Hand-over after the visit to a university team that enters a yearly contest for unmanned submersibles.

They need one hovering autonomous underwater vehicle, with a stand to rest it on ashore. One a year is the whole order. It must find targets on a basin floor and hover over them with nobody steering.

What they ask:
- Three hours on one charge, with the computers always on and propulsion averaging a fifth of full power. Their chargers, velocity log and altimeters are for 28 V.
- It works at 5 m, but the basin is 12 m deep and it must survive that. IP68.
- At least 80 N of push ahead, astern, up and down. It turns on the spot and holds its pitch. Sideways travel is not needed.
- If power fails it floats up, so it must be at least 0.5% light. A diver must be able to stop propulsion by hand.
- On its stand, at most 1.6 m long, 0.65 m wide and 0.65 m high. Vehicle and stand together at most 50 kg, for two people.
- The computers must lift off at the poolside without tools, to go indoors overnight.

It carries their own equipment:
- two computers, each a stack of three PC/104 cards (90 x 96 mm) with a 2.5-inch drive
- a 4.5 kg Doppler velocity log, body 144 mm across, eight M4 holes on a 159 mm circle, looking down
- two cameras and two sonar altimeters, 38 x 82 mm, M4 inserts 18 mm apart; one of each looks ahead, one down
- four hydrophones, two at each end, the ends at least 900 mm apart

Money: 15,000 dollars for parts and shop time, their own equipment excluded.

We would build it in our small metal job shop. Nobody will pay for moulds or dies for a single vehicle, and we cannot lay up composites.

**Design reasoning**

**What the basin and the contest ask**

Water 12 m deep presses with 0.12 MPa. The vehicle may weigh about 46 kg, since a steel stand takes about 4 kg of the 50. It must displace slightly more than it weighs, so every litre of dry space costs a kilogram.

80 N along two directions, with turning and pitch control, suggests pairs of thrusters giving at least 40 N each. I size the mounts for 65 N, the estimated thrust at peak motor torque.

**Where the dry space goes**

| Choice | Taken | Weighed against it | Why that loses |
|---|---|---|---|
| Hulls | Two tubes, computers above, batteries below | One tube, racks side by side | Racks of 145 and 94 mm need a tube 248 mm outside; at 968 mm long it displaces 47 L. Log and thrusters add about 5 L, so it needs 52 kg to dive |
| | | One tube, racks end to end | 968 + 582 mm, plus two 132 mm ducts, is 1,814 mm |
| Thrusters | Four alike | Six, with sideways thrust | About 4 kg more, for a motion nobody asked for |
| Drive | 36 mm motor with 4.9 : 1 gearing | The same motor, direct | 150 W at 8,820 rpm is 0.16 N m; the propeller needs 0.68 |
| Hull tube | Bought phenolic laminate | Carbon wound to order | A one-off winding strains the budget, and we can't make it |

Two hulls also put buoyancy high and batteries low. I estimate the lift acts 59 mm above the weight, so 38.1 x 9.81 x 0.059 = 22 N m rights the vehicle at 90 degrees.

**Keeping 12 m of water out**

The upper tube has a 146 mm bore, because the rack's rails reach a radius of √(60² + 35²) = 69.5 mm. The lower bore is 95 mm, round seven 30 mm cells.

For a long tube, collapse pressure is E(t/R)³ / 4(1 - ν²). With damp laminate at 6 GPa:

- upper, 4.5 mm wall: 0.35 MPa
- lower, 2.5 mm wall: 0.22 MPa

A quarter off for ovality leaves 27 m and 17 m of water. A 2.5 mm wall on the upper tube would collapse at about 5 m.

Turned collars are bonded to the tube ends. Each cap squeezes a 3.5 mm O-ring to 2.7 mm. Depth presses the caps on, so six M4 screws need only close the seal and resist inside pressure. A relief valve opens at 0.3 bar.

**Thrust in four directions**

The side pair gives surge and yaw. The bow and stern pair gives heave and pitch. The end thrusters stand 636 mm from the middle, beyond both hulls, so their water columns miss these. The forward-looking sensors do reach into the edge of the bow one.

Each has a 116 mm propeller in a 118 mm duct. Using handbook coefficients at 30 rev/s:

- thrust: 0.30 x 1000 x 30² x 0.116⁴ = 49 N
- torque: 0.036 x 1000 x 30² x 0.116⁵ = 0.68 N m

The gear motor gives 0.7 N m continuously and 0.9 at peak. Two 608 bearings lie between a shoulder and a circlip, so thrust is held both ways. A 5 bar lip seal runs on a hard-chromed track. A slotted coupling takes up the offset between gearhead and nose.

**A frame that the hulls unpin from**

The frame is welded from 20 x 20 x 3 mm tube. Closed members have flood holes, so trapped air cannot upset the trim.

A side thruster pulls 65 N at 120 mm from the rails: 7.8 N m. Bolts 52 mm apart share this over two rails, at 75 N each. Spare holes give two positions further forward.

Hoops and saddles clamp each hull. Four ball lock pins hold each to the frame, so it comes off by hand.

**Three packs, so a hard run can't kill the computers**

Each pack has seven 9 Ah cells. One feeds computers and sensors: 233 Wh nominal, of which I count on 200, so 200 / 63 W = 3.2 h. Two feed the thrusters with 18 Ah. A fifth of the full 24 A uses 14.4 Ah in three hours.

The speed controllers sit in an aluminium drum 0.4 mm from the tube wall. At 0.36 W/K their 15 W means 42 K above the water.

A diver pulls a magnetic knob on the starboard rail. That drops the relay feeding all four thrusters.

**Making one of each**

At one vehicle a year nearly everything starts as stock, and nothing needs a mould or die.

| Pieces | Material | Process | What it asks of the shape |
|---|---|---|---|
| Frame | 6061-T6 tube | Sawn, drilled, TIG welded, anodised | Square ends |
| Stand | S235 tube | Sawn, welded, powder coated | Beam bolted on, so it comes apart |
| Hull tubes | Phenolic laminate | Sawn, painted | Bare ends for glue |
| Collars, caps, thruster bodies, ducts | 6061-T6 | Turned, drilled; some milled | Round forms |
| Hoops, saddles, arms, log plate | 6061-T6 | Laser cut, drilled; arm tongues milled | Flat profiles |
| Thruster mounts | 6061-T6 | Milled from flat bar | Fork and plate in one |
| Shafts, struts | Stainless 316 | Turned; shafts ground | Relief behind the struts' male threads |
| Propellers | Brass C360 | Milled from both sides | Blades that don't overlap |
| Rack deck, drive trays | 5052-H32 | Laser cut; trays bent | Sheet forms |
| Cell holders, links | Acetal, copper | Laser cut | Flat |
| Rack handle | PA12 | Printed | Bail and cover in one |
| Circuit boards | FR4 | Etched, populated | Round, some with notches |
| Trim blocks | Closed-cell PVC foam | Sawn, some milled | Pared in the pool |

Motors, cells, controllers, seals, wet-mate plugs, valves and lock pins are bought.

**Leads, assembly and service**

The upper cap has twelve sockets, one a blanked tether port; the lower has eight. Most outside leads run under the foam. Inside, each rack slides along a key strip onto a blind-mate connector, so no lead has to be reached down the tube.

The frame is welded and anodised first. Thrusters, racks and hulls are built on the bench. Mounts, sensors and foam go on the frame, then the thrusters, then the lower and upper hulls, and last the plugs. For battery service the lower access cap comes off and the rack draws out by its handle.

**Check against the brief**

| Target | Verdict |
|---|---|
| Three hours, 28 V | To be tested: 3.2 h for the computers is 6% over, on an assumed 200 Wh; the same share of 18 Ah is 15.4, against 14.4 for propulsion. If a discharge at these loads falls short, larger cells are needed |
| Survive 12 m, IP68 | To be tested; the weaker tube calculates to 17 m. Each hull gets a vacuum test for leaks. That presses with 0.1 MPa at most, so the closed hulls must also be lowered to 12 m, with their racks out, and so must the thrusters |
| 80 N each way | Not met over a whole charge. Ahead, 98 N is calculated at 28 V. Astern, each thruster may lose 18%. In heave one always runs reversed. Speed follows voltage, so below 28 x √(80 / 98) = 25.3 V even ahead misses 80 N, and the packs' nominal is 25.9. The motor needs a faster winding, and the thrust a test, before release |
| Turn, hold pitch | Met by calculation: in pitch the end pair gives up to 2 x 49 x 0.636 = 62 N m against 22; in yaw the side pair, one of them reversed, gives up to 2 x 49 x 0.218 = 21 N m |
| 0.5% light | To be tested and trimmed in the pool: 38.6 kg displaced against 38.1 is 1.3% |
| Size on stand | Met: 1,404 x 568 x 579 mm |
| 50 kg | Met: 38.1 + 3.9 = 42 kg, one over my 41 kg budget |
| Stop by hand | Met: pull-off knob |
| Computers off without tools | Met: four pins and eleven plugs |
| Their equipment | Met: all mounted; hydrophone ends 1,090 mm apart |
| 15,000 dollars | Not costed; parts and shop hours must be priced before we order. One thruster design, stock tube and no moulds serve it |

Trade-offs I accept, and points still open:
- Nothing drives sway or roll. One propeller hand for all means the side pair heels the vehicle by about 3.5 degrees at full thrust (1.36 N m against 22).
- Motor torque exceeds the propeller estimate by only 3%, without seal drag. The current at 1,800 rpm must be measured; above the rated 6 A, a stronger motor is needed.
- The battery rack has 0.8 mm of play. Hoop pressure and tube scatter may take 0.72, and the drum, 42 K warmer, grows 0.09. So the drum must be turned smaller and its cooling worked out again, and the fit must be tried with the hoops tight.
- Near the end of a charge the computer rail draws 63 / 21.6 = 2.9 A through a connector rated 3 A a pin. Two pins must share it, which isn't in the model yet.

design.py (build123d, millimetres) builds the pieces and their assembly, and ends with product, the parts list, where each made piece names the folder of its shop programs. Its other words: bodies: what moves as one, the first standing still; joins: how the copies of a body hold; joints: a tree, each at 0 in the pose drawn; couples: gears, screws, belts and cables; cables: drawn only; order: each copy with the way it comes from, and how far; show: about six seconds of the product at work; yearly: how many are made in a year; spec: the ratings, loads, sizes and flows of such a product; drives: what moves each axis; balances: it walks, flies, swims or balances. Part 1 of 4:

FILE: design.py
"""Twin-hull hovering underwater vehicle on its shore stand. The bow is at -x, port at -y."""

import math
from collections import namedtuple

from build123d import *


# ---------------------------------------------------------------- standards
PITCH = {3: 0.5, 4: 0.7, 5: 0.8, 6: 1, 12: 1.5, 24: 1.5}  # ISO metric; M12 and M24 are the fine threads of the bulkhead fittings
CLEAR = {3: 3.4, 4: 4.5, 5: 5.5, 12: 12.2}  # ISO 273 clearance holes; that for M12 is close, to lie inside a face O-ring
RELIEF_R, RELIEF_W = {3: 1.15, 4: 1.5}, 1.5  # where a turned thread runs out
BOARD_T, WASHER_T = 1.6, 1
STANDOFF = 15  # M3 x 15 hexagon standoffs, the PC/104 spacing

# ---------------------------------------------------------------- frame, welded from square tube
TUBE, TUBE_WALL, TUBE_R = 20, 3, 1
FRAME_L, FRAME_W = 1110, 196
TOP_Z, FORE_Z, AFT_Z = 392, 329, 307  # centres of the top, forward lower and aft lower rails
MID_POST_X, AFT_POST_X = -75, 232
END_X, RAIL_Y = (FRAME_L - TUBE) / 2, (FRAME_W - TUBE) / 2
CROSS_L = FRAME_W - 2 * TUBE
POST_L, BOW_POST_L = TOP_Z - AFT_Z - TUBE, TOP_Z - AFT_Z
FORE_RAIL = (-END_X + TUBE / 2, MID_POST_X - TUBE / 2)
AFT_RAIL = (FORE_RAIL[1], FRAME_L / 2)
FLOOD_HOLE, FLOOD_EDGE, FLOOD_X = 4, 8, -490  # each closed tube has one high and one low, so that it floods and drains and the trim stays
RING_D, RING_BORE, RING_T, RING_Y, RING_OUT = 58, 38, 6, 128, 3  # corner rings; RING_OUT: beyond the corner post, lengthwise
RING_HOLE, RING_TAB = 3, TUBE
PIN_D, PIN_GRIP, PIN_HOLE = 6, 30, 6.1  # ball lock pins 6 x 30; the hoops are set on the tube to suit the rails' holes

# ---------------------------------------------------------------- shore stand
STAND_TUBE, STAND_WALL, STAND_R = 25, 2, 2
TRESTLE_X = (-304, 225)
FOOT_L, STAND_GAP, POST_ABOVE = 294, 200, 15
LEDGE_Z = (FORE_Z - TUBE / 2, AFT_Z - TUBE / 2)
BEAM_W, BEAM_BOLT_Y = 50, 13
HEAD_HOLE, SLEEVE_D, SLEEVE_WALL = 10, 10, 2  # the bolts go up through the feet, and through sleeves in the beam
BEAM_L = TRESTLE_X[1] - TRESTLE_X[0] + STAND_TUBE

# ---------------------------------------------------------------- hulls
# A hull's own z points out of its connector end, from that collar's face; its y points up.
Hull = namedtuple("Hull", "r bore length x z way hoops posts standoff key pocket")  # posts and standoff: of the cap's board; key: z of its point; pocket: radius, in the access cap
UPPER = Hull(r=77.5, bore=73, length=968, x=453, z=487, way=1, hoops=(-361, 299), posts=((-58, 0), (58, 0), (0, -60)), standoff=40, key=-955, pocket=69)
LOWER = Hull(r=50, bore=47.5, length=582, x=-59, z=172, way=-1, hoops=(40, 424), posts=((-38, 8), (38, 8), (-25, -33)), standoff=30, key=-566, pocket=29.5)
COLLAR_L, COLLAR_LIP, GLUE_GAP = 50, 6, 0.1
SLEEVE, RING_RISE = 4.5, 8.5  # the collar's sleeve and its two rings, above the tube
RING_W, RING_PITCH, RING_ROUND = 7, 23, 2.5
RIBS, RIB_R, RIB_BLEND, BOLT_RISE = 6, 4.5, 8.5, 5.5  # each rib houses one M4 cap screw
SEAL_CORD, SEAL_W, SEAL_DEPTH = 3.5, 4.2, 2.7  # edge seal in a rebate of the collar, squeezed 23%
SEAL_GROOVE = 0.6  # below the bore: the ring snaps into this groove of the cap's spigot, stretched 2 to 3%, and stays on the cap
CAP_T, CAP_SPIGOT, CAP_RISE, CAP_PLAY = 8, 5, 9.5, 0.1
KEY_W, KEY_T, KEY_NOSE = 6, 2, 100  # a pointed strip along the bottom of each tube clocks its rack from the mouth on
KEY_SEAT_W, KEY_SEAT_L, KEY_SEAT_DEPTH = KEY_W + 0.1, 5, 1.5  # it is bonded with its end in this slot of the connector cap, which clocks it to the guide pins
KEY_NOTCH, KEY_BYPASS, KEY_DEPTH = 7.6, 11, 2.5  # notches that run on it (0.8 of play each way; the guide pins catch 1.7), and those that only pass it; depth from the bore
LOWER_VALVE, UPPER_VALVE, SIGHT_GLASS = (15, 34), (0, -45), (0, 42)  # all on the access caps
HOOP_W, HOOP_T, HOOP_FOOT, HOOP_FOOT_T, HOOP_GAP = 12, 5, 15, 8, 1
HOOP_SCREW = 9.5  # outside the tube
Saddle = namedtuple("Saddle", "seat horn pin")  # distances from the hull's axis toward the frame
UPPER_SADDLE = Saddle(seat=76, horn=50, pin=UPPER.z - TOP_Z)
LOWER_SADDLE = Saddle(seat=74, horn=20, pin=AFT_Z - LOWER.z)  # its long horns keep the thin tube round under the hoop, so that the rack slides through
SADDLE_HALF, PIN_NOTCH, PIN_EDGE = CROSS_L / 2 - 0.5, (14, 5), 10  # PIN_NOTCH: width, and depth past the pin
PIN_WEB = PIN_GRIP - TUBE - 1
# Wet-mate ports: x, y on the cap, and the way that the plug's tail points.
# Each socket stands in a plain hole: its key is turned to that way, then a nut draws it down from inside.
LONG_PORTS = {"power": (-37, 0, -90), "log": (0, 0, -90), "serial": (37, 0, -90)}
UPPER_PORTS = {
    "port stern hydrophone": (-51, -32, -90), "down altimeter": (-17, -34, -90),
    "down camera": (17, -34, -90), "starboard stern hydrophone": (51, -32, -90),
    "port bow hydrophone": (-51, 30, -115), "fore altimeter": (-17, 48, 175),
    "fore camera": (17, 48, 5), "starboard bow hydrophone": (51, 30, -65)}
TETHER_PORT = {"tether": (0, 27, 0)}  # Ethernet to the shore; blanked for a free run
LOWER_PORTS = {
    "kill switch": (-24, 22, 90), "bow thruster": (4, 33, 90), "power": (24, 22, 90),
    "serial": (-32, -4, 160), "power switch": (-8, -5, 90), "port thruster": (32, -4, 20),
    "starboard thruster": (-13, -28, 180), "stern thruster": (13, -28, 0)}
SOCKET_STUD, SOCKET_HEX, SOCKET_LONG, SOCKET_LONG_HEX, SOCKET_NOSE = 19, 3, 42, 8, 10
Plug = namedtuple("Plug", "d height body tail")
ELBOW_PLUG, SMALL_PLUG = Plug(23, 9, 50, 66), Plug(15, 9, 20, 30)
PLUG_DOME = 9  # the heads of those on the long sockets

# ---------------------------------------------------------------- thrusters
# A thruster's own z points to the propeller, from the seam of housing and nose; its x points to its arm.
END_THRUSTER_X, SIDE_THRUSTER_Y, SIDE_MOUNT_X = 636, 218, 170
BODY_R, HOUSING_L, REAR_CAP_T, REAR_ROUND = 28.5, 138, 5, 1.5
SEAL_BORE_R, SPIGOT_R, MOTOR_BORE_R = 20, 19.96, 18.5
FRONT_BORE_L, WEB_T, REAR_BORE_L, PILOT_R = 14, 4, 18, 11
GROOVE_R, GROOVE_W = 18.4, 2.7  # O-ring 36 x 2, squeezed 20%
NOSE_GROOVE_Z, REAR_GROOVE_Z = -5, (5, 11)
NOSE_SPIGOT, REAR_PLUG, REAR_RECESS_R, REAR_WALL = 10, 16, 14, 10
BODY_BOLT_R, MOTOR_BOLT_R = 23.5, 14
ARM_Z, ARM_BOLT, FLAT_X, FLAT_L = -55, 27, 28, 76
MOUNT_THREAD, MOUNT_DRILL = 7.3, 8.6  # blind, so that the wall stays tight
CONE, CONE_Z, NOSE_L = 18, 9, 60  # the half angle of the nose is also that of the inlet lip
TAPER = math.tan(math.radians(CONE))
NOSE_SCREW_Z, NOSE_POCKET = 15, 7.5
CAVITY_R, CAVITY_Z = 13, 11
BEARING_R, BEARING_W, BEARING_Z = 11, 7, (14, 28)  # two 608 bearings
SEAT_R = BEARING_R + 0.005  # H7: the outer rings slide in, so that no fitting force passes through the balls
SPACER_R, SPACER_BORE_R = BEARING_R - 0.1, 9  # between the outer rings, as long as the shaft's collar
CIRCLIP_R, CIRCLIP_W = 11.5, 1.1  # DIN 472, 22 x 1
LIP_SEAL_R, LIP_SEAL_W = 8, 7  # pressure-type lip seal 8 x 16 x 7, good for 5 bar at 1800 rpm; the deepest water gives 1.2 bar
SHAFT_R, SHAFT_COLLAR_R, SHAFT_END_R = 4, 5.5, 3
JOURNAL_R, TRACK_R, LIP_R = SHAFT_R + 0.002, SHAFT_R - 0.02, SHAFT_R - 0.2  # k5 seats; the bearing slides over the seal's hard-chromed track
SHAFT_Z, SHOULDER_Z, THREAD_Z, SHAFT_END_Z = 3.5, 64, 100, 110
TANG_W, TANG_L = 3.6, 6.5  # its play in the slot takes up the offset of gearhead and nose
COUPLING_R, COUPLING_Z, COUPLING_BORE_L, SLOT_W, SLOT_L, SET_SCREW_Z = 8, (-13, 9), 14, 4, 6, -6
GEAR_Z = -FRONT_BORE_L - WEB_T
MOTOR_R, GEAR_L, MOTOR_L, GEAR_RATIO = 18, 34, 62, 4.9
DRIVE_COLLAR_R, DRIVE_COLLAR_L, DRIVE_PIN_D, DRIVE_PIN_L = 10, 14, 2, 12
HUB_Z, HUB_R, HUB_L = SHOULDER_Z + DRIVE_COLLAR_L, 9, 24
DRIVE_PIN_Z = HUB_Z + 1.5
PROP_R, PROP_PITCH, BLADES, BLADE_SPREAD = 58, 90, 3, 30  # the edges run out 30 degrees each way into a round tip
TIP_CENTRE = PROP_R / (1 + math.sin(math.radians(BLADE_SPREAD)))
BLADE_ROWS = ((7, 4.4, 0.75), (14, 4, 0.87), (21, 3.6, 0.96), (29, 3.2), (38, 2.8), (46, 2.3), (52, 1.8), (56, 1.3), (57.7, 0.8))  # distance from the axis, thickness, share of the pitch
BLADE_EDGE = 0.5  # the land at both edges, which polishing rounds
SHROUD_BORE_R, SHROUD_WALL, SHROUD_Z = 59, 2.5, (54, 122)
INLET_L, OUTLET_L, OUTLET_FLARE, OUTLET_BLEND = 12, 9, 4.5, 25
STRUT_R, STRUT_Z, STRUT_STUD = 3, 45, 6.5
STRUT_ROOT = BODY_R - (STRUT_Z - CONE_Z) * TAPER
STRUT_L = (SHROUD_BORE_R - BODY_R + (SHROUD_Z[0] + INLET_L - CONE_Z) * TAPER) * math.cos(math.radians(CONE))
SHROUD_LIP_T = SHROUD_WALL * math.cos(math.radians(CONE))
SQUARE, DIAGONAL = (0, 90, 180, 270), (45, 135, 225, 315)

# ---------------------------------------------------------------- thruster mounts
MOUNT_T, FORK_H, FORK_HALF, FORK_SCREW = 6, 15, 12.5, 8
TONGUE_T, TONGUE_L = 9, FORK_H + 1  # milled, so that the fork clamps it whatever the plate's thickness
FORK_GAP = TONGUE_T + 0.1
FORK_T = FORK_HALF - FORK_GAP / 2
ARM_T, ARM_W, ARM_BAR, ARM_BAR_L = 10, 34, 10, 74
MOUNT_EDGE, END_MOUNT_W, END_BOLT_Y, END_FORK = 10, 50, 16, 160  # END_FORK: from the far bolts to the fork
CLIP_AT, CLIP_W, CLIP_T, CLIP_EYE = (19, 42), 10, 1.2, 12  # a P-clip keeps the stern thruster's lead out of its propeller
POWER_D, SIGNAL_D = 8, 6  # the outside leads
SIDE_MOUNT_W, HOLE_PITCH, SPARE_HOLES = 78, 26, 3
MOUNT_SLOT, MOUNT_SLOT_Z = (46, 15), 27
SIDE_Z = (TOP_Z + AFT_Z) / 2
SIDE_HOLES_X = [SIDE_MOUNT_X + HOLE_PITCH * k for k in (*range(-1 - SPARE_HOLES, 0), 1)]
END_ARM_L = END_THRUSTER_X - FLAT_X - FRAME_L / 2 - MOUNT_T
SIDE_ARM_L = SIDE_THRUSTER_Y - FLAT_X - FRAME_W / 2 - MOUNT_T

# ---------------------------------------------------------------- sensors
LOG_X, LOG_R, LOG_FLANGE_R, LOG_BOLT_R = -190, 72, 85, 79.5
LOG_PLATE_Z, LOG_PLATE_T, LOG_PLATE_HALF, LOG_BAR_W, LOG_RING_R = 260, 8, 94, 20, 89
STRAP_X, STRAP_W, STRAP_T, STRAP_BEND, STRAP_FOOT, STRAP_TOP = 85, 20, 4, 4, 24, 9
STRAP_SCREW_Y = LOG_PLATE_HALF - LOG_BAR_W / 2
BAR_X, BAR_W, BAR_T = (-444, -342), 25, 12
BAR_Z = FORE_Z - TUBE / 2 - BAR_T
SENSOR_R, SENSOR_L, SENSOR_POST, SENSOR_Y = 19, 82, 12, -57
SENSOR_OFF = SENSOR_R + SENSOR_POST / 2
ALTIMETER_POST_L, CAMERA_POST_L, POST_SINK = 134, 108, 2  # each post stands in a slot of its bar, which keeps it from turning
SENSOR_BOLTS = (22, 40, 58, 76)  # M4 inserts along each sensor, from its face; two of them locate and clock it
DOWN_ALTIMETER_Z, DOWN_CAMERA_Z = 136, 184
BRACKET_Y, BRACKET_DROP, BRACKET_REACH, BRACKET_KNEE = 39, 112, 87, 31
FORE_SENSOR_X = (-648, -666)  # faces of the altimeter and of the camera
TIE_W, TIE_T = 3.6, 1.2
HYDROPHONE_Y, HYDROPHONE_R, HYDROPHONE_L, HYDROPHONE_LEAD = 66, 8, 52, 11
KILL_X, KILL_BOLT, KILL_SIZE, KNOB_L, KNOB_R = -405, 16, (46, 24, 24), 46, 13
POWER_SWITCH_X = -30  # a second such switch, on the starboard top rail, with its key upward
MAGNET_D, MAGNET_T, KNOB_PILOT = 10, 3, (8.5, 2)  # radius and height of a 45 degree cone, which lets go however the knob is pulled
Splice = namedtuple("Splice", "x length d bore seams")  # moulded joints in two leads, which lie on the port rails
POWER_SPLICE, SIGNAL_SPLICE = Splice(340, 84, 16, POWER_D, (-23, -15, 0, 7)), Splice(-200, 140, 22, SIGNAL_D, ())
SPLICE_TIE = -8  # from the power splice's middle

# ---------------------------------------------------------------- trim foam
# In fresh water the vehicle weighs 38.1 kg and displaces 38.6 kg. Its lift acts 59 above its weight, on the same plumb line.
# The blocks are pared in the pool until it floats level, about 0.5 kg light.
FOAM_HALF, FOAM_TOP, PAD_T = CROSS_L / 2, 398, 2  # fitted between the rails
BOW_FOAM_X, BOW_FOAM_Z = (-525, -446), (340, FOAM_TOP)
ARCH_FOAM_X, ARCH_FOAM_Z = (0, 78), (318, 392)
MID_FOAM_X, MID_FOAM_Z, MID_FOAM_CORNER = (100, 220), (350, 388), 56
AFT_FOAM_X, AFT_FOAM_Z = (244, 466), (318, FOAM_TOP)
STERN_FOAM_X, STERN_FOAM_Z, STERN_REBATE = (434, 520), (239, AFT_Z + TUBE / 2), (41, 32)
BELLY_FOAM_X, BELLY_FOAM_Z = (AFT_FOAM_X[0], 412), (287, STERN_FOAM_Z[1])  # under the aft block
ARCH_H, ARCH_W, AFT_ARCH_W, AFT_STEP = 24, 140, 56, 46  # the leads' way under the blocks, high enough for a plug
FOAM_NOTCH, PAD_MARGIN = (22, 20), 3

# ---------------------------------------------------------------- racks
GUIDE_L, GUIDE_AF, GUIDE_TIP_R, GUIDE_TIP_L, GUIDE_POINT, GUIDE_STUD, GUIDE_HOLE = 14, 8, 2, 12, 5, 6.5, 4.3
UPPER_CAP_Z, LOWER_CAP_Z = (-CAP_SPIGOT - hull.standoff for hull in (UPPER, LOWER))  # the cap boards' faces toward their caps
UPPER_RACK_Z, LOWER_RACK_Z = (z - BOARD_T - GUIDE_L for z in (UPPER_CAP_Z, LOWER_CAP_Z))  # and the rack boards'
UPPER_BOARD_R, LOWER_BOARD_R, PANEL_R = 68, 46.5, 57
UPPER_MATE, LOWER_MATE = (68, 9), (66, 14)  # blind-mate connectors: 2 x 25 at 2.54, and 2 x 12 at 5.08
MATE_H, MATE_TONGUE, MATE_WALL = 9, 6, 1.3
DISC_R, DISC_T, DISC_WINDOW = UPPER.bore - 0.5, 3, (52, 60)
DISC_POSTS = ((-38, 26), (38, 26), (0, -42))
RACK_RAIL, RACK_RAIL_L, RACK_RAIL_AT, RACK_POST_L = 10, 840, (55, -30), 35
BUFFER_D, BUFFER_H, BUFFER_PLATE, BUFFER_STUD, BUFFER_NIP, JAM_NUT_H = 10, 8, 1.5, 10, 0.8, 2  # set so that the access cap squeezes it, and holds the rack in its socket
CONDUIT_R, CONDUIT_WALL, CONDUIT_AT = 8, 1.5, (17, -51)
REAR_DISC_Z = UPPER_RACK_Z - BOARD_T - STANDOFF
FORE_DISC_Z = REAR_DISC_Z - DISC_T - RACK_RAIL_L
DECK_L, DECK_W, DECK_T, DECK_SCREWS_X = 834, 120, 1.5, (-390, -130, 130, 390)
DECK_WINDOW, DECK_WINDOWS_X = (60, 70), (-370, -290, -100, 100, 280, 360)
STACK_X, SWITCH_X, SWITCH_SIZE, SWITCH_HOLES = (-200, 0), 195, (95, 66, 22), (76, 48)  # placed so that the vehicle floats level
PC104, PC104_HOLES = (90, 96), ((-40, -42.85), (40, -42.85), (-36.2, 42.85), (37.5, 42.85))  # PC/104: 80 apart on the bus edge, 73.7 on the other
# A fan on each processor's sink (0.3 W/K, so 35 K at 12 W) also stirs the hull's air, which passes the 42 W to the tube at 12 K.
SINK_AT, SINK, FAN, FAN_HOLES = (-8, 8), (42, 42, 12), (40, 40, 10), (32, 32)
DRIVE, DRIVE_HOLES = (100, 70, 9.5), (76.6, 61.7)  # 2.5-inch drive, SFF-8201
TRAY_T, TRAY_BEND, TRAY_HALF, TRAY_DEPTH, TRAY_FLANGE = 1, 1, 36.5, 12, 49
CELL_R, CELL_L, CELL_PITCH, TERMINAL_R, TERMINAL_H = 15, 125, 31.2, 5, 5
PACK_SLEEVE_D, PACK_SLEEVE_WALL, PACK_SLEEVE_L = 8, 1.5, CELL_L + 0.5  # the tie rods clamp these, not the cells
Lug = namedtuple("Lug", "palm t reach barrel")
RING_LUG, SENSOR_LUG, TAP_LUG = Lug(8, 1.6, 14, 4.4), Lug(7.2, 0.6, 12, 3), Lug(7.2, 0.6, 14, 3)
HOLDER_R, HOLDER_T, LINK_W, LINK_T = 47, 3, 10, 0.5
ROD_R, ROD_ANGLES, NOTCH_R, NOTCH_ANGLES = 40.5, (30, 150, 270), 8, (90, 210, 330)
KEYHOLE_AT, KEYHOLE_R, KEYHOLE_MOUTH = 39.5, 6, 3.8  # the holders' wire ways keep the leads off the tube
# The power section has no wires. Rack board, relay board and controllers plug onto each other, and the packs plug into the rack board.
# The controllers are screwed to the web of a drum, whose skirt lies 0.4 from the tube: 0.36 W/K to the water, so 42 K at their 15 W.
DRUM_R, DRUM_WALL, DRUM_WEB, DRUM_SKIRTS, DRUM_SLOT = 47.1, 1.9, 2, (35, 5.5), 2.8  # skirts before and behind the web; depth of the key's slot
RELAY_BOARD_R = DRUM_R - DRUM_WALL - 0.4
CHANNEL_W, CHANNEL_FLOOR, CHANNEL_R = 30, 35.5, 6.5  # three open channels in drum and relay board, in which fingers reach the packs' plugs
ESC_SIZE, ESC_PITCH, ESC_Y, ESC_PIN_ROWS, ESC_BOLTS = (12.5, 44, 8), 13.2, 5, (-19, 19), (-12, 12)  # rows of pins (supply, phases) and screws, along its length
SERVO_SIZE, SERVO_Y, SERVO_POSTS, SERVO_POST_H, SERVO_PIN_ROW = (46, 18), 19, ((-20, 5), (20, 5)), 7, -6
KILL_RELAY_SIZE, KILL_RELAY_Y, KILL_RELAY_PITCH = (26, 21, 21.2), -20, 12
Strip = namedtuple("Strip", "columns rows pitch pin height")  # a board-to-board connector; height: of its socket
PHASE_STRIP, FEED_STRIP, ESC_STRIP = Strip(12, 1, 5.08, 1.1, 8.5), Strip(2, 2, 5.08, 1.1, 8.5), Strip(3, 1, 3.96, 1.1, 4.5)
SIGNAL_STRIP, SERVO_STRIP = Strip(5, 1, 2.54, 0.7, 8.5), Strip(13, 1, 2.54, 0.7, 4.5)
HEADER_H, PIN_IN, SOCKET_FLOOR = 2.5, 3.5, 0.5  # a header's body; how far the pins go into a socket
FORE_SPACER, DRUM_SPACER, BOARD_SPACER, PACK_SPACER = 22, 13, 7, 13  # before and behind the relay board, and before and behind a monitor board
UPPER_BACK_Z, LOWER_BACK_Z = UPPER_RACK_Z - BOARD_T, LOWER_RACK_Z - BOARD_T
RELAY_BOARD_Z = LOWER_BACK_Z - FORE_SPACER
WEB_Z = RELAY_BOARD_Z - BOARD_T - DRUM_SPACER
PACK_L = BOARD_SPACER + BOARD_T + PACK_SPACER + 2 * HOLDER_T + PACK_SLEEVE_L
MONITOR_Z = [WEB_Z - DRUM_WEB - BOARD_SPACER - k * PACK_L for k in range(3)]
CELLS_Z = [z - BOARD_T - PACK_SPACER - HOLDER_T for z in MONITOR_Z]
RACK_END_Z = CELLS_Z[-1] - PACK_SLEEVE_L - HOLDER_T
HANDLE_R, HANDLE_H, HANDLE_WALL, HANDLE_FOOT, HANDLE_BOSS_R = 46.8, 8, 2, 3, 8  # it covers the last pack's terminals
BAIL_SPAN, BAIL_ROOM, BAIL_T, BAIL_W = 52, 16, 5, 12  # room for three fingers
ROD_L, ROD_OUT, END_POST_L = 515, 7, 12

# ---------------------------------------------------------------- where the leads end on the boards, in the hull's x and y
CONSOLE_PAD = (27, -36)
UPPER_SOCKETS = {**LONG_PORTS, **UPPER_PORTS, **TETHER_PORT}
UPPER_CAP_PADS = {name: (round(0.9 * x), y or 13) for name, (x, y, _) in UPPER_SOCKETS.items()}
COLUMNS = ("starboard", "bow", "stern", "port")  # the thrusters' controllers, relays and plugs, from -x to +x
MOTOR_PLUG_PITCH, MOTOR_PLUG_Y, CAP_PLUG_Y = 16.8, 27, -22
LOWER_CAP_PADS = {**{f"{name} thruster": (MOTOR_PLUG_PITCH * (k - 1.5), MOTOR_PLUG_Y) for k, name in enumerate(COLUMNS)},
                  **{name: (x, CAP_PLUG_Y) for name, x in (("serial", -24), ("kill switch", -6), ("power", 8), ("power switch", 24))}}
INTERFACE_PADS, PROCESSOR_PADS = ((-12, 40), (0, 15)), ((10, 40), (0, 28))  # for the vision and the control computer
NETWORK_PAD, COMPUTER_PADS = (0, -11), ((0, -8), (-12, -8))
PACK_LEAD_D, PACK_LEAD_R, PACK_LEAD_PITCH = 4.2, 40.5, 7.2  # 4 mm2 silicone leads, at the pitch of an XT60 plug
PACK_HOLE, XT60_HOLE, POWER_HOLE, TAIL_HOLE = 3, 4.5, 1.9, 1.3  # plated holes
WARNING_PADS = ((11, 40), (-40, -9.5), (40, -9.5))
# A monitor board's parts face its own pack. Its y points to the notch of that pack's leads; each further pack is turned by a third.
LEAD_NOTCH = 330
PLUS_CELL_ANGLE, SCREW_ACCESS = 90 - LEAD_NOTCH, 8.5  # a hole in the board lets the screw down onto the pack's plus terminal
PLUS_REACH, PLUS_BEND, PLUS_TAB, PLUS_SLOT = 16.5, 0.5, (6, 3), (7, 1)  # the plus strap: from that screw to its leg; its tab, and the board's plated slot
MINUS_PAD, WARNING_PAD, TAP_PAD = (1.5, 36), (-39, -3), (-20, -32)

UP = (Align.CENTER, Align.CENTER, Align.MIN)
DOWN = (Align.CENTER, Align.CENTER, Align.MAX)


# ================================================================ helpers
def polar(r, angle):
    return r * math.cos(math.radians(angle)), r * math.sin(math.radians(angle))


def corners(size):
    return [(a * size[0] / 2, b * size[1] / 2) for a in (-1, 1) for b in (-1, 1)]


def section(points):
    """A turned piece's half section, from (radius, z) points."""
    with BuildSketch(Plane.XZ) as half:
        with BuildLine():
            Polyline(*points, close=True)
        make_face()
    return half.sketch


def outline(points, plane=Plane.XY):
    with BuildSketch(plane) as flat:
        with BuildLine():
            Polyline(*points, close=True)
        make_face()
    return flat.sketch


def box_tube(plane, w, h, wall, r):
    with BuildSketch(plane) as tube:
        RectangleRounded(w, h, r)
        Rectangle(w - 2 * wall, h - 2 * wall, mode=Mode.SUBTRACT)
    return tube.sketch


def bent_strip(plane, middle, t, radius):
    """The section of bent sheet, from the corners of its middle line."""
    with BuildSketch(plane) as strip:
        with BuildLine() as line:
            FilletPolyline(*middle, radius=radius + t / 2)
        trace(line.wire(), line_width=t)
    return strip.sketch


def through(at, along, d, length):
    return {"at": at, "along": along, "d": d, "depth": length + 0.3 * d + 1}


def tapped(at, along, m, length):
    """A thread of that length, in a hole drilled three pitches deeper."""
    core = round(m - PITCH[m], 1)
    return {"at": at, "along": along, "d": core, "depth": length + 3 * PITCH[m] + 0.3 * core, "tap": m, "tap_depth": length, "pitch": PITCH[m]}


def tapped_through(at, along, m, length):
    return tapped(at, along, m, length + 2 * PITCH[m])


def drill(holes):
    """Cuts the holes into the piece that is being built. A hole's depth is that of the drill's point."""
    cutters = []
    for hole in holes:
        r, depth = hole["d"] / 2, hole["depth"]
        mouth = [(r, -1)]
        if "tap" in hole:
            mouth = [(hole["tap"] / 2, -1), (hole["tap"] / 2, hole["tap_depth"]), (r, hole["tap_depth"])]
        if "countersink" in hole:
            mouth = [(hole["countersink"] / 2, 0), (r, hole["countersink"] / 2 - r)]
        half = section([(0, mouth[0][1]), *mouth, (r, depth - 0.6 * r), (0, depth)])
        cutters.append(Plane(hole["at"], z_dir=hole["along"]) * Solid.revolve(half.face(), 360, Axis.Z))
    add(cutters, mode=Mode.SUBTRACT)


def threads(holes):
    """The tapped holes among these, as product lists them."""
    return [thread(False, h["tap"], h["at"], Vector(h["at"]) + Vector(h["along"]) * h["tap_depth"]) for h in holes if "tap" in h]


def thread(male, m, start, end):
    return {"male": male, "d": m, "pitch": PITCH[m], "from": listed(start), "to": listed(end)}


def listed(vector):
    return [round(v, 4) for v in Vector(vector)]


# ================================================================ frame
def across(xs, d, middle=0):
    """Holes across a frame tube that lies along x."""
    return [through((x - middle, -TUBE / 2, 0), (0, 1, 0), d, TUBE) for x in xs]


def upright(xs, d, middle=0):
    return [through((x - middle, 0, TUBE / 2), (0, 0, -1), d, TUBE) for x in xs]


def post_holes(length):
    return [through((end * (length / 2 - FLOOD_EDGE), TUBE / 2, 0), (0, -1, 0), FLOOD_HOLE, TUBE_WALL) for end in (-1, 1)]


FORE_MIDDLE, AFT_MIDDLE = sum(FORE_RAIL) / 2, sum(AFT_RAIL) / 2
FORE_RAIL_L, AFT_RAIL_L = FORE_RAIL[1] - FORE_RAIL[0], AFT_RAIL[1] - AFT_RAIL[0]
FLOOD = upright((0,), FLOOD_HOLE)
TOP_RAIL_HOLES = across(SIDE_HOLES_X, CLEAR[5]) + across(UPPER.hoops, PIN_HOLE)
STARBOARD_TOP_HOLES = TOP_RAIL_HOLES + across((POWER_SWITCH_X - KILL_BOLT, POWER_SWITCH_X + KILL_BOLT), CLEAR[5])
AFT_RAIL_HOLES = across(SIDE_HOLES_X, CLEAR[5], AFT_MIDDLE) + across(LOWER.hoops, PIN_HOLE, AFT_MIDDLE)
PORT_RAIL_HOLES = across((LOG_X - STRAP_X, LOG_X + STRAP_X), CLEAR[5], FORE_MIDDLE) + upright(BAR_X, CLEAR[5], FORE_MIDDLE) + upright((FLOOD_X,), FLOOD_HOLE, FORE_MIDDLE)
STARBOARD_RAIL_HOLES = PORT_RAIL_HOLES + across((KILL_X - KILL_BOLT, KILL_X + KILL_BOLT), CLEAR[5], FORE_MIDDLE)
TOP_END_HOLES = across((-END_BOLT_Y, END_BOLT_Y), CLEAR[5]) + FLOOD
STERN_END_HOLES = TOP_END_HOLES + upright((-HYDROPHONE_Y, HYDROPHONE_Y), CLEAR[5])
BOW_END_HOLES = STERN_END_HOLES + across((-BRACKET_Y, BRACKET_Y), CLEAR[5])


def frame_tube(length, holes):
    with BuildPart() as tube:
        extrude(box_tube(Plane.YZ, TUBE, TUBE, TUBE_WALL, TUBE_R), length / 2, both=True)
        drill(holes)
    return tube.part


def make_top_rail():
    return frame_tube(FRAME_L, TOP_RAIL_HOLES)


def make_starboard_top_rail():
    return frame_tube(FRAME_L, STARBOARD_TOP_HOLES)


def make_aft_rail():
    return frame_tube(AFT_RAIL_L, AFT_RAIL_HOLES)


def make_port_fore_rail():
    return frame_tube(FORE_RAIL_L, PORT_RAIL_HOLES)


def make_starboard_fore_rail():
    return frame_tube(FORE_RAIL_L, STARBOARD_RAIL_HOLES)


def make_post():
    return frame_tube(POST_L, post_holes(POST_L))


def make_bow_post():
    return frame_tube(BOW_POST_L, post_holes(BOW_POST_L))


def make_cross_member():
    return frame_tube(CROSS_L, FLOOD)


def make_top_end_member():
    return frame_tube(CROSS_L, TOP_END_HOLES)


def make_bow_end_member():
    return frame_tube(CROSS_L, BOW_END_HOLES)


def make_stern_end_member():
    return frame_tube(CROSS_L, STERN_END_HOLES)


RING_HOLES = [through((*polar((RING_D + RING_BORE) / 4, 60 * k), RING_T), (0, 0, -1), RING_HOLE, RING_T) for k in range(6)]


def make_corner_ring():
    with BuildPart() as ring:
        with BuildSketch():
            Circle(RING_D / 2)
            with Locations((-RING_OUT, 0)):  # the tab that is welded under the corner
                Rectangle(RING_TAB, RING_Y - CROSS_L / 2 - 2, align=(Align.CENTER, Align.MIN))
            Circle(RING_BORE / 2, mode=Mode.SUBTRACT)
        extrude(amount=RING_T)
        drill(RING_HOLES)
    return ring.part


# ================================================================ shore stand
STAND_POST_L = [z + POST_ABOVE - STAND_TUBE for z in LEDGE_Z]
FOOT_HOLES = [through((y, 0, side * STAND_TUBE / 2), (0, 0, -side), d, STAND_WALL) for y in (-BEAM_BOLT_Y, BEAM_BOLT_Y) for side, d in ((1, CLEAR[5]), (-1, HEAD_HOLE))]
SLEEVE_L = STAND_TUBE - 2 * STAND_WALL
BEAM_HOLES = [through((x, y, STAND_TUBE / 2), (0, 0, -1), CLEAR[5], STAND_TUBE) for x, y in corners((BEAM_L - STAND_TUBE, 2 * BEAM_BOLT_Y))]


def stand_tube(length, holes=(), width=STAND_TUBE):
    with BuildPart() as tube:
        extrude(box_tube(Plane.YZ, width, STAND_TUBE, STAND_WALL, STAND_R), length / 2, both=True)
        if holes:
            drill(holes)
    return tube.part


def make_stand_foot():
    return stand_tube(FOOT_L, FOOT_HOLES)


def make_fore_stand_post():
    return stand_tube(STAND_POST_L[0])


def make_aft_stand_post():
    return stand_tube(STAND_POST_L[1])


def make_stand_ledge():
    return stand_tube(STAND_TUBE)


def make_stand_beam():
    return stand_tube(BEAM_L, BEAM_HOLES, BEAM_W)


def make_beam_sleeve():
    with BuildPart() as sleeve:
        with BuildSketch():
            Circle(SLEEVE_D / 2)
            Circle(SLEEVE_D / 2 - SLEEVE_WALL, mode=Mode.SUBTRACT)
        extrude(amount=SLEEVE_L)
    return sleeve.part


# ================================================================ hulls
def hull_tube(hull):
    with BuildPart() as tube:
        with BuildSketch(Plane.XY.offset(-COLLAR_LIP)):
            Circle(hull.r)
            Circle(hull.bore, mode=Mode.SUBTRACT)
        extrude(amount=2 * COLLAR_LIP - hull.length)
    return tube.part


def make_upper_tube():
    return hull_tube(UPPER)


def make_lower_tube():
    return hull_tube(LOWER)


def key_strip(hull):
    """Its x is the hull's z; the point lies toward the access end."""
    end = KEY_SEAT_DEPTH - CAP_SPIGOT - 0.1
    side = [(hull.key, 0.5), (hull.key + KEY_NOSE, KEY_W / 2), (end - 0.5, KEY_W / 2), (end, KEY_W / 2 - 0.5)]
    with BuildPart() as strip:
        extrude(outline(side + [(x, -y) for x, y in reversed(side)]), KEY_T, dir=(0, 0, 1))
    return strip.part


def make_upper_key():
    return key_strip(UPPER)


def make_lower_key():
    return key_strip(LOWER)


def cap_bolts(hull):
    return [polar(hull.r + BOLT_RISE, 360 / RIBS * k) for k in range(RIBS)]


def collar_holes(hull):
    return [tapped((x, y, 0), (0, 0, -1), 4, 10) for x, y in cap_bolts(hull)]


def collar_bore(hull):
    """From the cap's face inward: seal rebate, lip, and the socket that is bonded to the tube."""
    rebate, socket = hull.bore + SEAL_W, hull.r + GLUE_GAP
    return [(rebate, 0), (rebate, -SEAL_DEPTH), (hull.bore + 0.3, -SEAL_DEPTH), (hull.bore, -SEAL_DEPTH - 0.3), (hull.bore, -COLLAR_LIP),
            (socket, -COLLAR_LIP), (socket, 1 - COLLAR_L), (socket + 1, -COLLAR_L)]


def ribbed(hull, rise):
    """A circle that far above the tube, with the six ribs blended into it."""
    with BuildSketch() as flat:
        Circle(hull.r + rise)
        with Locations(*cap_bolts(hull)):
            Circle(RIB_R)
        roots = [v for v in flat.vertices() if abs(math.hypot(v.X, v.Y) - hull.r - rise) < 0.001 and abs(v.Y) > 0.001]
        fillet(roots, RIB_BLEND)
    return flat.sketch


def collar(hull):
    with BuildPart() as ring:
        extrude(ribbed(hull, SLEEVE), RING_W - COLLAR_L, dir=(0, 0, 1))
        extrude(Pos(0, 0, RING_PITCH - COLLAR_L) * ribbed(hull, RING_RISE), RING_W, dir=(0, 0, 1))
        with Locations((0, 0, -COLLAR_L)):
            Cylinder(hull.r + RING_RISE, RING_W, align=UP)
        fillet(ring.edges().group_by(Axis.Z)[0], RING_ROUND)
        revolve(section([(0, 0), *collar_bore(hull), (0, -COLLAR_L)]), Axis.Z, mode=Mode.SUBTRACT)
        drill(collar_holes(hull))
    return ring.part


def make_upper_collar():
    return collar(UPPER)


def make_lower_collar():
    return collar(LOWER)


def cap_profile(hull):
    rim, spigot = hull.r + CAP_RISE, hull.bore - CAP_PLAY
    return [(spigot - 0.5, -CAP_SPIGOT), (spigot, 0.5 - CAP_SPIGOT), (spigot, 0), (rim, 0), (rim, CAP_T - 0.5), (rim - 0.5, CAP_T)]


def seal_seat_r(hull):
    return hull.bore - SEAL_GROOVE


def cap_holes(hull, fittings=(), posts=()):
    holes = [through((x, y, CAP_T), (0, 0, -1), CLEAR[4], CAP_T) for x, y in cap_bolts(hull)]
    holes += [through((*place[:2], CAP_T), (0, 0, -1), CLEAR[12], CAP_T + CAP_SPIGOT) for place in fittings]
    return holes + [tapped((x, y, -CAP_SPIGOT), (0, 0, 1), 3, 7) for x, y in posts]


UPPER_CAP_HOLES = cap_holes(UPPER, UPPER_SOCKETS.values(), UPPER.posts)
LOWER_CAP_HOLES = cap_holes(LOWER, LOWER_PORTS.values(), LOWER.posts)
UPPER_ACCESS_HOLES = cap_holes(UPPER, [UPPER_VALVE]) + [tapped_through((*SIGHT_GLASS, CAP_T), (0, 0, -1), 24, CAP_T)]
LOWER_ACCESS_HOLES = cap_holes(LOWER, [LOWER_VALVE])


def key_seat(hull):
    with BuildSketch() as slot:
        with Locations((0, -hull.bore)):
            RectangleRounded(KEY_SEAT_W, 2 * KEY_SEAT_L, 2.5)
    return slot.sketch


def cap(hull, holes, access=False):
    """A connector cap has the key's seat in its spigot; an access cap is hollowed."""
    seat, slot = seal_seat_r(hull), Pos(0, 0, -CAP_SPIGOT) * key_seat(hull)
    with BuildPart() as lid:
        revolve(section([(0, -CAP_SPIGOT), *cap_profile(hull), (0, CAP_T)]), Axis.Z)
        revolve(section([(seat, 0), (seat, -SEAL_DEPTH), (hull.bore, -SEAL_DEPTH), (hull.bore, 0)]), Axis.Z, mode=Mode.SUBTRACT)
        if access:
            Cylinder(hull.pocket, CAP_SPIGOT, align=DOWN, mode=Mode.SUBTRACT)
        else:
            extrude(slot, KEY_SEAT_DEPTH, dir=(0, 0, 1), mode=Mode.SUBTRACT)
        drill(holes)
    return lid.part


def make_upper_connector_cap():
    return cap(UPPER, UPPER_CAP_HOLES)


def make_upper_access_cap():
    return cap(UPPER, UPPER_ACCESS_HOLES, access=True)


def make_lower_connector_cap():
    return cap(LOWER, LOWER_CAP_HOLES)


def make_lower_access_cap():
    return cap(LOWER, LOWER_ACCESS_HOLES, access=True)


def hoop_holes(hull, seat):
    return [through((side * (hull.r + HOOP_SCREW), HOOP_GAP - seat.seat, 0), (0, 1, 0), CLEAR[4], HOOP_FOOT_T) for side in (-1, 1)]


def hoop(hull, seat):
    """A band over the hull. Its feet stand off the saddle, so that the screws draw it tight, to 0.6 N m."""
    sole = seat.seat - HOOP_GAP
    with BuildPart() as band:
        with BuildSketch():
            Circle(hull.r + HOOP_T)
            split(bisect_by=Plane.XZ, keep=Keep.BOTTOM)
            Rectangle(2 * (hull.r + HOOP_T), sole, align=(Align.CENTER, Align.MAX))
            with Locations((0, -sole)):
                Rectangle(2 * (hull.r + HOOP_FOOT), HOOP_FOOT_T, align=(Align.CENTER, Align.MIN))
            Circle(hull.r, mode=Mode.SUBTRACT)
            Rectangle(2 * hull.r, sole, align=(Align.CENTER, Align.MAX), mode=Mode.SUBTRACT)
        extrude(amount=HOOP_W / 2, both=True)
        drill(hoop_holes(hull, seat))
    return band.part


def make_upper_hoop():
    return hoop(UPPER, UPPER_SADDLE)


def make_lower_hoop():
    return hoop(LOWER, LOWER_SADDLE)


def saddle_holes(hull, seat):
    holes = [tapped((side * (hull.r + HOOP_SCREW), -seat.seat, 0), (0, -1, 0), 4, 10.5) for side in (-1, 1)]
    return holes + [through((side * SADDLE_HALF, -seat.pin, 0), (-side, 0, 0), PIN_HOLE, PIN_WEB) for side in (-1, 1)]


def saddle(hull, seat, shoulder, bridge=False, window=None):
    """The cradle between the rails, with a lug for each pin. shoulder: the depth at which its flank turns toward the rail; bridge: it has a bar between the lugs."""
    horn, lug, rail, foot = hull.r - 0.5, SADDLE_HALF - PIN_WEB, seat.pin - TUBE / 2, seat.pin + PIN_EDGE
    notch = seat.pin - PIN_NOTCH[1]  # the pin's balls come out here
    right = [(horn, -seat.horn), (horn, -seat.seat), (hull.r + HOOP_FOOT, -seat.seat), (hull.r + HOOP_FOOT, -shoulder),
             (SADDLE_HALF, -rail), (SADDLE_HALF, -foot), (lug, -foot), (lug, -notch)]
    if bridge:
        right += [(lug - PIN_NOTCH[0], -notch), (lug - PIN_NOTCH[0], -foot)]
    with BuildPart() as cradle:
        with BuildSketch():
            add(outline(right + [(-x, y) for x, y in reversed(right)]))
            Circle(hull.r, mode=Mode.SUBTRACT)
            if window:
                with Locations((0, -window[2])):
                    RectangleRounded(window[0], window[1], 10, mode=Mode.SUBTRACT)
        extrude(amount=HOOP_W / 2, both=True)
        drill(saddle_holes(hull, seat))
    return cradle.part


def make_upper_saddle():
    return saddle(UPPER, UPPER_SADDLE, UPPER_SADDLE.pin - TUBE / 2)


def make_lower_saddle():
    return saddle(LOWER, LOWER_SADDLE, LOWER_SADDLE.seat + 16, bridge=True, window=(76, 68, 98))


# ================================================================ thruster
HOUSING_FRONT = [(SEAL_BORE_R + 0.7, 0), (SEAL_BORE_R, -1.5), (SEAL_BORE_R, -FRONT_BORE_L), (PILOT_R + 0.05, -FRONT_BORE_L), (PILOT_R + 0.05, GEAR_Z)]
HOUSING_REAR = [(MOTOR_BORE_R, GEAR_Z), (MOTOR_BORE_R, REAR_BORE_L + 1.5 - HOUSING_L), (SEAL_BORE_R, REAR_BORE_L - HOUSING_L),
                (SEAL_BORE_R, 1.5 - HOUSING_L), (SEAL_BORE_R + 0.7, -HOUSING_L)]
HOUSING_OUTSIDE = [(BODY_R - 0.3, -HOUSING_L), (BODY_R, 0.3 - HOUSING_L), (BODY_R, -0.3), (BODY_R - 0.3, 0)]
HOUSING_HOLES = [tapped((*polar(BODY_BOLT_R, a), 0), (0, 0, -1), 3, 7.5) for a in SQUARE]
HOUSING_HOLES += [tapped((*polar(BODY_BOLT_R, a), -HOUSING_L), (0, 0, 1), 3, 8.5) for a in SQUARE]

HOUSING_HOLES += [through((*polar(MOTOR_BOLT_R, a), -FRONT_BORE_L), (0, 0, -1), CLEAR[3], WEB_T) for a in DIAGONAL]
MOUNT_HOLES_Z = (ARM_Z - ARM_BOLT, ARM_Z + ARM_BOLT)


def make_housing():
    with BuildPart() as housing:
        revolve(section(HOUSING_FRONT + HOUSING_REAR + HOUSING_OUTSIDE), Axis.Z)
        with BuildSketch(Plane.YZ.offset(FLAT_X)):  # the arm's seat
            with Locations((0, ARM_Z)):
                Rectangle(BODY_R, FLAT_L)
        extrude(amount=1, mode=Mode.SUBTRACT)
        with Locations(*[Plane((FLAT_X, 0, z), z_dir=(1, 0, 0)) for z in MOUNT_HOLES_Z]):
            Cylinder(2.5, MOUNT_THREAD, align=DOWN, mode=Mode.SUBTRACT)
            Cylinder((5 - PITCH[5]) / 2, MOUNT_DRILL, align=DOWN, mode=Mode.SUBTRACT)
        drill(HOUSING_HOLES)
    return housing.part


def o_ring_groove(z):
    return section([(GROOVE_R, z - GROOVE_W / 2), (SEAL_BORE_R, z - GROOVE_W / 2), (SEAL_BORE_R, z + GROOVE_W / 2), (GROOVE_R, z + GROOVE_W / 2)])


REAR_CAP_OUTSIDE = [(SPIGOT_R - 0.5, REAR_PLUG), (SPIGOT_R, REAR_PLUG - 1), (SPIGOT_R, 0), (BODY_R, 0), (BODY_R, -REAR_CAP_T)]
REAR_CAP_HOLES = [{**through((*polar(BODY_BOLT_R, a), -REAR_CAP_T), (0, 0, 1), CLEAR[3], REAR_CAP_T), "countersink": 6.8} for a in SQUARE]
REAR_CAP_HOLES += [through((0, 0, -REAR_CAP_T), (0, 0, 1), CLEAR[12], REAR_WALL)]


def make_rear_cap():
    floor = REAR_WALL - REAR_CAP_T
    with BuildPart() as lid:
        revolve(section([(0, floor), (REAR_RECESS_R, floor), (REAR_RECESS_R, REAR_PLUG), *REAR_CAP_OUTSIDE, (0, -REAR_CAP_T)]), Axis.Z)
        fillet(lid.edges().filter_by(GeomType.CIRCLE).sort_by(Axis.Z)[0], REAR_ROUND)
        for z in REAR_GROOVE_Z:
            revolve(o_ring_groove(z), Axis.Z, mode=Mode.SUBTRACT)
        drill(REAR_CAP_HOLES)
    return lid.part


def on_cone(angle, out=0):
    """On a strut's axis, that far from the nose; z points outward along the strut."""
    return Rot(0, 0, angle) * Pos(STRUT_ROOT, 0, STRUT_Z) * Rot(0, 90 - CONE, 0) * Pos(0, 0, out)


def inward(place):
    return listed(place.position), listed(-Plane(place).z_dir)


NOSE_SHOULDER_Z, NOSE_BORE_R = BEARING_Z[1] + BEARING_W, SHAFT_R + 1
NOSE_OUTSIDE = [(SPIGOT_R - 0.5, -NOSE_SPIGOT), (SPIGOT_R, 1 - NOSE_SPIGOT), (SPIGOT_R, 0), (BODY_R - 0.3, 0), (BODY_R, 0.3),
                (BODY_R, CONE_Z), (BODY_R - (NOSE_L - CONE_Z) * TAPER, NOSE_L)]
NOSE_SEAL_SEAT = [(LIP_SEAL_R + 0.3, NOSE_L), (LIP_SEAL_R, NOSE_L - 0.8), (LIP_SEAL_R, NOSE_L - LIP_SEAL_W - 0.5), (NOSE_BORE_R, NOSE_L - LIP_SEAL_W - 0.5)]
NOSE_INSIDE = [(CAVITY_R, -NOSE_SPIGOT), (CAVITY_R, CAVITY_Z - 0.5), (BEARING_R + 0.5, CAVITY_Z - 0.5), (SEAT_R, CAVITY_Z), (SEAT_R, NOSE_SHOULDER_Z),
               (BEARING_R - 2, NOSE_SHOULDER_Z), (BEARING_R - 2, NOSE_SHOULDER_Z + 1), (NOSE_BORE_R, NOSE_SHOULDER_Z + 1)]
NOSE_BOLTS = [polar(BODY_BOLT_R, a) for a in SQUARE]
NOSE_HOLES = [tapped(*inward(on_cone(a)), 4, STRUT_STUD + 0.7) for a in DIAGONAL]


def make_nose():
    with BuildPart() as nose:
        revolve(section(NOSE_OUTSIDE + NOSE_SEAL_SEAT + NOSE_INSIDE[::-1]), Axis.Z)
        revolve(o_ring_groove(NOSE_GROOVE_Z), Axis.Z, mode=Mode.SUBTRACT)
        with Locations((0, 0, BEARING_Z[0])):
            Cylinder(CIRCLIP_R, CIRCLIP_W, align=DOWN, mode=Mode.SUBTRACT)
        with Locations(*[(x, y, NOSE_SCREW_Z) for x, y in NOSE_BOLTS]):  # the screw pockets run out in the cone
            Cylinder(NOSE_POCKET / 2, NOSE_L, align=UP, mode=Mode.SUBTRACT)
            Cylinder(CLEAR[3] / 2, NOSE_SCREW_Z, align=DOWN, mode=Mode.SUBTRACT)
        drill(NOSE_HOLES)
    return nose.part


COLLAR_Z = (BEARING_Z[0] + BEARING_W, BEARING_Z[1])
SHAFT_REAR = [(SHAFT_R - 0.5, SHAFT_Z), (JOURNAL_R, SHAFT_Z + 0.5), (JOURNAL_R, COLLAR_Z[0]), (SHAFT_COLLAR_R, COLLAR_Z[0])]
SHAFT_FRONT = [(SHAFT_END_R - 0.6, SHAFT_END_Z), (SHAFT_END_R, SHAFT_END_Z - 0.6), (SHAFT_END_R, SHOULDER_Z), (SHAFT_R - 0.3, SHOULDER_Z),
               (TRACK_R, SHOULDER_Z - 0.8), (TRACK_R, NOSE_SHOULDER_Z), (JOURNAL_R, NOSE_SHOULDER_Z), (JOURNAL_R, COLLAR_Z[1]), (SHAFT_COLLAR_R, COLLAR_Z[1])]
SHAFT_HOLES = [through((SHAFT_END_R, 0, DRIVE_PIN_Z), (-1, 0, 0), DRIVE_PIN_D, 2 * SHAFT_END_R + 1)]


def make_shaft():
    with BuildPart() as shaft:
        revolve(section([(0, SHAFT_Z), *SHAFT_REAR, *SHAFT_FRONT[::-1], (0, SHAFT_END_Z)]), Axis.Z)
        with Locations(*[(side * (TANG_W + SHAFT_R) / 2, 0, SHAFT_Z) for side in (-1, 1)]):
            Box(SHAFT_R, 2 * SHAFT_COLLAR_R, TANG_L, align=UP, mode=Mode.SUBTRACT)
        drill(SHAFT_HOLES)
    return shaft.part


def make_bearing_spacer():
    with BuildPart() as ring:
        with BuildSketch():
            Circle(SPACER_R)
            Circle(SPACER_BORE_R, mode=Mode.SUBTRACT)
        extrude(amount=COLLAR_Z[1] - COLLAR_Z[0])
    return ring.part


COUPLING_OUTSIDE = [(COUPLING_R - 0.5, COUPLING_Z[0]), (COUPLING_R, COUPLING_Z[0] + 0.5), (COUPLING_R, COUPLING_Z[1] - 0.5), (COUPLING_R - 0.5, COUPLING_Z[1])]
COUPLING_BORE_R = SHAFT_R + 0.01
COUPLING_INSIDE = [(COUPLING_BORE_R + 0.4, COUPLING_Z[0]), (COUPLING_BORE_R, COUPLING_Z[0] + 0.4), (COUPLING_BORE_R, COUPLING_Z[0] + COUPLING_BORE_L)]
COUPLING_HOLES = [tapped_through((COUPLING_R, 0, SET_SCREW_Z), (-1, 0, 0), 4, COUPLING_R - SHAFT_R)]


def make_coupling():
    with BuildPart() as coupling:
        revolve(section([(0, COUPLING_INSIDE[-1][1]), *COUPLING_INSIDE[::-1], *COUPLING_OUTSIDE, (0, COUPLING_Z[1])]), Axis.Z)
        with Locations((0, 0, COUPLING_Z[1])):
            Box(SLOT_W, 2 * COUPLING_R, SLOT_L, align=DOWN, mode=Mode.SUBTRACT)
        drill(COUPLING_HOLES)
    return coupling.part


DRIVE_COLLAR_OUTSIDE = [(DRIVE_COLLAR_R - 0.5, 0), (DRIVE_COLLAR_R, 0.5), (DRIVE_COLLAR_R, DRIVE_COLLAR_L - 1), (HUB_R, DRIVE_COLLAR_L)]
HUB_BORE = 6.1


def make_drive_collar():
    with BuildPart() as ring:
        revolve(section([(HUB_BORE / 2, 0), *DRIVE_COLLAR_OUTSIDE, (HUB_BORE / 2, DRIVE_COLLAR_L)]), Axis.Z)
    return ring.part


def blade_section(x, thickness, share=1):
    """A lens whose chord lies at the propeller's pitch. It is alike on both faces and at both edges, since a thruster runs both ways."""
    spread = math.radians(BLADE_SPREAD)
    half = x * math.tan(spread) if x < TIP_CENTRE * math.cos(spread) ** 2 else math.sqrt((PROP_R - TIP_CENTRE) ** 2 - (x - TIP_CENTRE) ** 2)
    edge = Vector(half, share * PROP_PITCH * math.atan2(half, x) / math.tau)
    land, crown = Vector(0, BLADE_EDGE / 2), Vector(-edge.Y, edge.X).normalized() * thickness / 2
    with BuildSketch(Plane((x, 0, HUB_L / 2), x_dir=(0, 1, 0), z_dir=(1, 0, 0))) as lens:
        with BuildLine():
            ThreePointArc(land - edge, crown, land + edge)
            Line(land + edge, edge - land)
            ThreePointArc(edge - land, -crown, -edge - land)
            Line(-edge - land, land - edge)
        make_face()
    return lens.sketch


def blade():
    sections = [blade_section(*row) for row in BLADE_ROWS]
    with BuildPart() as one:
        loft(sections)
    return one.part


PIN_SLOT = (DRIVE_PIN_L + DRIVE_PIN_D + 0.4, DRIVE_PIN_D + 0.1, 3)  # closed at both ends, so that the pin can't work out


def make_propeller():
    petal = blade()
    with BuildPart() as propeller:
        Cylinder(HUB_R, HUB_L, align=UP, rotation=(0, 0, 60))
        with PolarLocations(0, BLADES):
            add(petal)
        with BuildSketch():
            SlotOverall(*PIN_SLOT[:2])
        extrude(amount=PIN_SLOT[2], mode=Mode.SUBTRACT)
        Cylinder(HUB_BORE / 2, HUB_L, align=UP, mode=Mode.SUBTRACT)
    return propeller.part


def shroud_side(r):
    return [(r + INLET_L * TAPER, SHROUD_Z[0]), (r, SHROUD_Z[0] + INLET_L), (r, SHROUD_Z[1] - OUTLET_L), (r + OUTLET_FLARE, SHROUD_Z[1])]


SHROUD_INSIDE, SHROUD_OUTSIDE = shroud_side(SHROUD_BORE_R), shroud_side(SHROUD_BORE_R + SHROUD_WALL)
SHROUD_HOLES = [through(*inward(on_cone(a, STRUT_L + SHROUD_LIP_T)), CLEAR[3], SHROUD_LIP_T) for a in DIAGONAL]


def make_shroud():
    with BuildPart() as shroud:
        revolve(section(SHROUD_INSIDE + SHROUD_OUTSIDE[::-1]), Axis.Z)
        for (r, z), blend in ((SHROUD_INSIDE[2], OUTLET_BLEND), (SHROUD_OUTSIDE[2], OUTLET_BLEND - SHROUD_WALL)):
            fillet(shroud.edges().filter_by(GeomType.CIRCLE).sort_by_distance((r, 0, z))[0], blend)
        drill(SHROUD_HOLES)
    return shroud.part


STRUT_TOP = STRUT_L - 0.07  # its rim meets the hollow lip first
STRUT_STUD_END = [(1.5, -STRUT_STUD), (2, 0.5 - STRUT_STUD), (2, -RELIEF_W), (RELIEF_R[4], -RELIEF_W), (RELIEF_R[4], 0), (STRUT_R, 0)]
STRUT_HOLES = [tapped((0, 0, STRUT_TOP), (0, 0, -1), 3, 7)]


def make_strut():
    with BuildPart() as strut:
        revolve(section([(0, -STRUT_STUD), *STRUT_STUD_END, (STRUT_R, STRUT_TOP), (0, STRUT_TOP)]), Axis.Z)
        drill(STRUT_HOLES)
    return strut.part


# ================================================================ thruster mounts
FORK_BOLT_Y = ARM_W / 4


def arm_holes(length):
    holes = [through((length - FORK_SCREW, y, ARM_T / 2), (0, 0, -1), CLEAR[4], ARM_T) for y in (-FORK_BOLT_Y, FORK_BOLT_Y)]
    return holes + [through((0, y, 0), (1, 0, 0), CLEAR[5], ARM_BAR) for y in (-ARM_BOLT, ARM_BOLT)]


def arm_plan(length):
    with BuildSketch() as flat:
        Rectangle(ARM_BAR, ARM_BAR_L, align=(Align.MIN, Align.CENTER))
        Rectangle(length, ARM_W, align=(Align.MIN, Align.CENTER))
        fillet([v for v in flat.vertices() if abs(v.X - ARM_BAR) < 0.001 and abs(v.Y) < ARM_BOLT], 3)
    return flat.sketch


def arm(length):
    with BuildPart() as tee:
        extrude(arm_plan(length), ARM_T / 2, both=True)
        with Locations(*[(length - TONGUE_L / 2, 0, side * (TONGUE_T + ARM_T) / 2) for side in (-1, 1)]):
            Box(TONGUE_L, ARM_W, ARM_T, mode=Mode.SUBTRACT)
        drill(arm_holes(length))
    return tee.part


def make_end_arm():
    return arm(END_ARM_L)


def make_side_arm():
    return arm(SIDE_ARM_L)


# A mount's own z points to the thruster, its y along the thruster's axis; the origin lies under the fork.
FORK_HOLES = [through((FORK_HALF, y, MOUNT_T + FORK_SCREW), (-1, 0, 0), CLEAR[4], FORK_T) for y in (-FORK_BOLT_Y, FORK_BOLT_Y)]
FORK_HOLES += [tapped_through((-FORK_HALF, y, MOUNT_T + FORK_SCREW), (1, 0, 0), 4, FORK_T) for y in (-FORK_BOLT_Y, FORK_BOLT_Y)]
END_MOUNT_HOLES = FORK_HOLES + [tapped_through((*CLIP_AT, MOUNT_T), (0, 0, -1), 4, MOUNT_T)]
END_MOUNT_BOLTS = [(x, y) for x in (-END_BOLT_Y, END_BOLT_Y) for y in (END_FORK - BOW_POST_L, END_FORK)]
SIDE_MOUNT_BOLTS = corners((BOW_POST_L, 2 * HOLE_PITCH))
END_MOUNT_Y = (-ARM_W / 2, END_FORK + MOUNT_EDGE)
SIDE_MOUNT_L = BOW_POST_L + 2 * MOUNT_EDGE
END_SLOT_Y, END_SLOT = END_FORK - BOW_POST_L / 2, (54, 20)


def mount(size, middle, bolts, slots, slot, holes):
    with BuildPart() as plate:
        with BuildSketch():
            with Locations(middle):
                RectangleRounded(*size, 2)
            with Locations(*slots):
                SlotOverall(*slot, rotation=90, mode=Mode.SUBTRACT)
            with Locations(*bolts):
                Circle(CLEAR[5] / 2, mode=Mode.SUBTRACT)
        extrude(amount=MOUNT_T)
        with Locations(*[(side * (FORK_GAP + FORK_T) / 2, 0, MOUNT_T) for side in (-1, 1)]):
            Box(FORK_T, ARM_W, FORK_H, align=UP)
        chamfer([e for e in plate.edges().group_by(Axis.Z)[-1] if abs(abs(e.center().X) - FORK_GAP / 2) < 0.001], 0.5)
        drill(holes)
    return plate.part
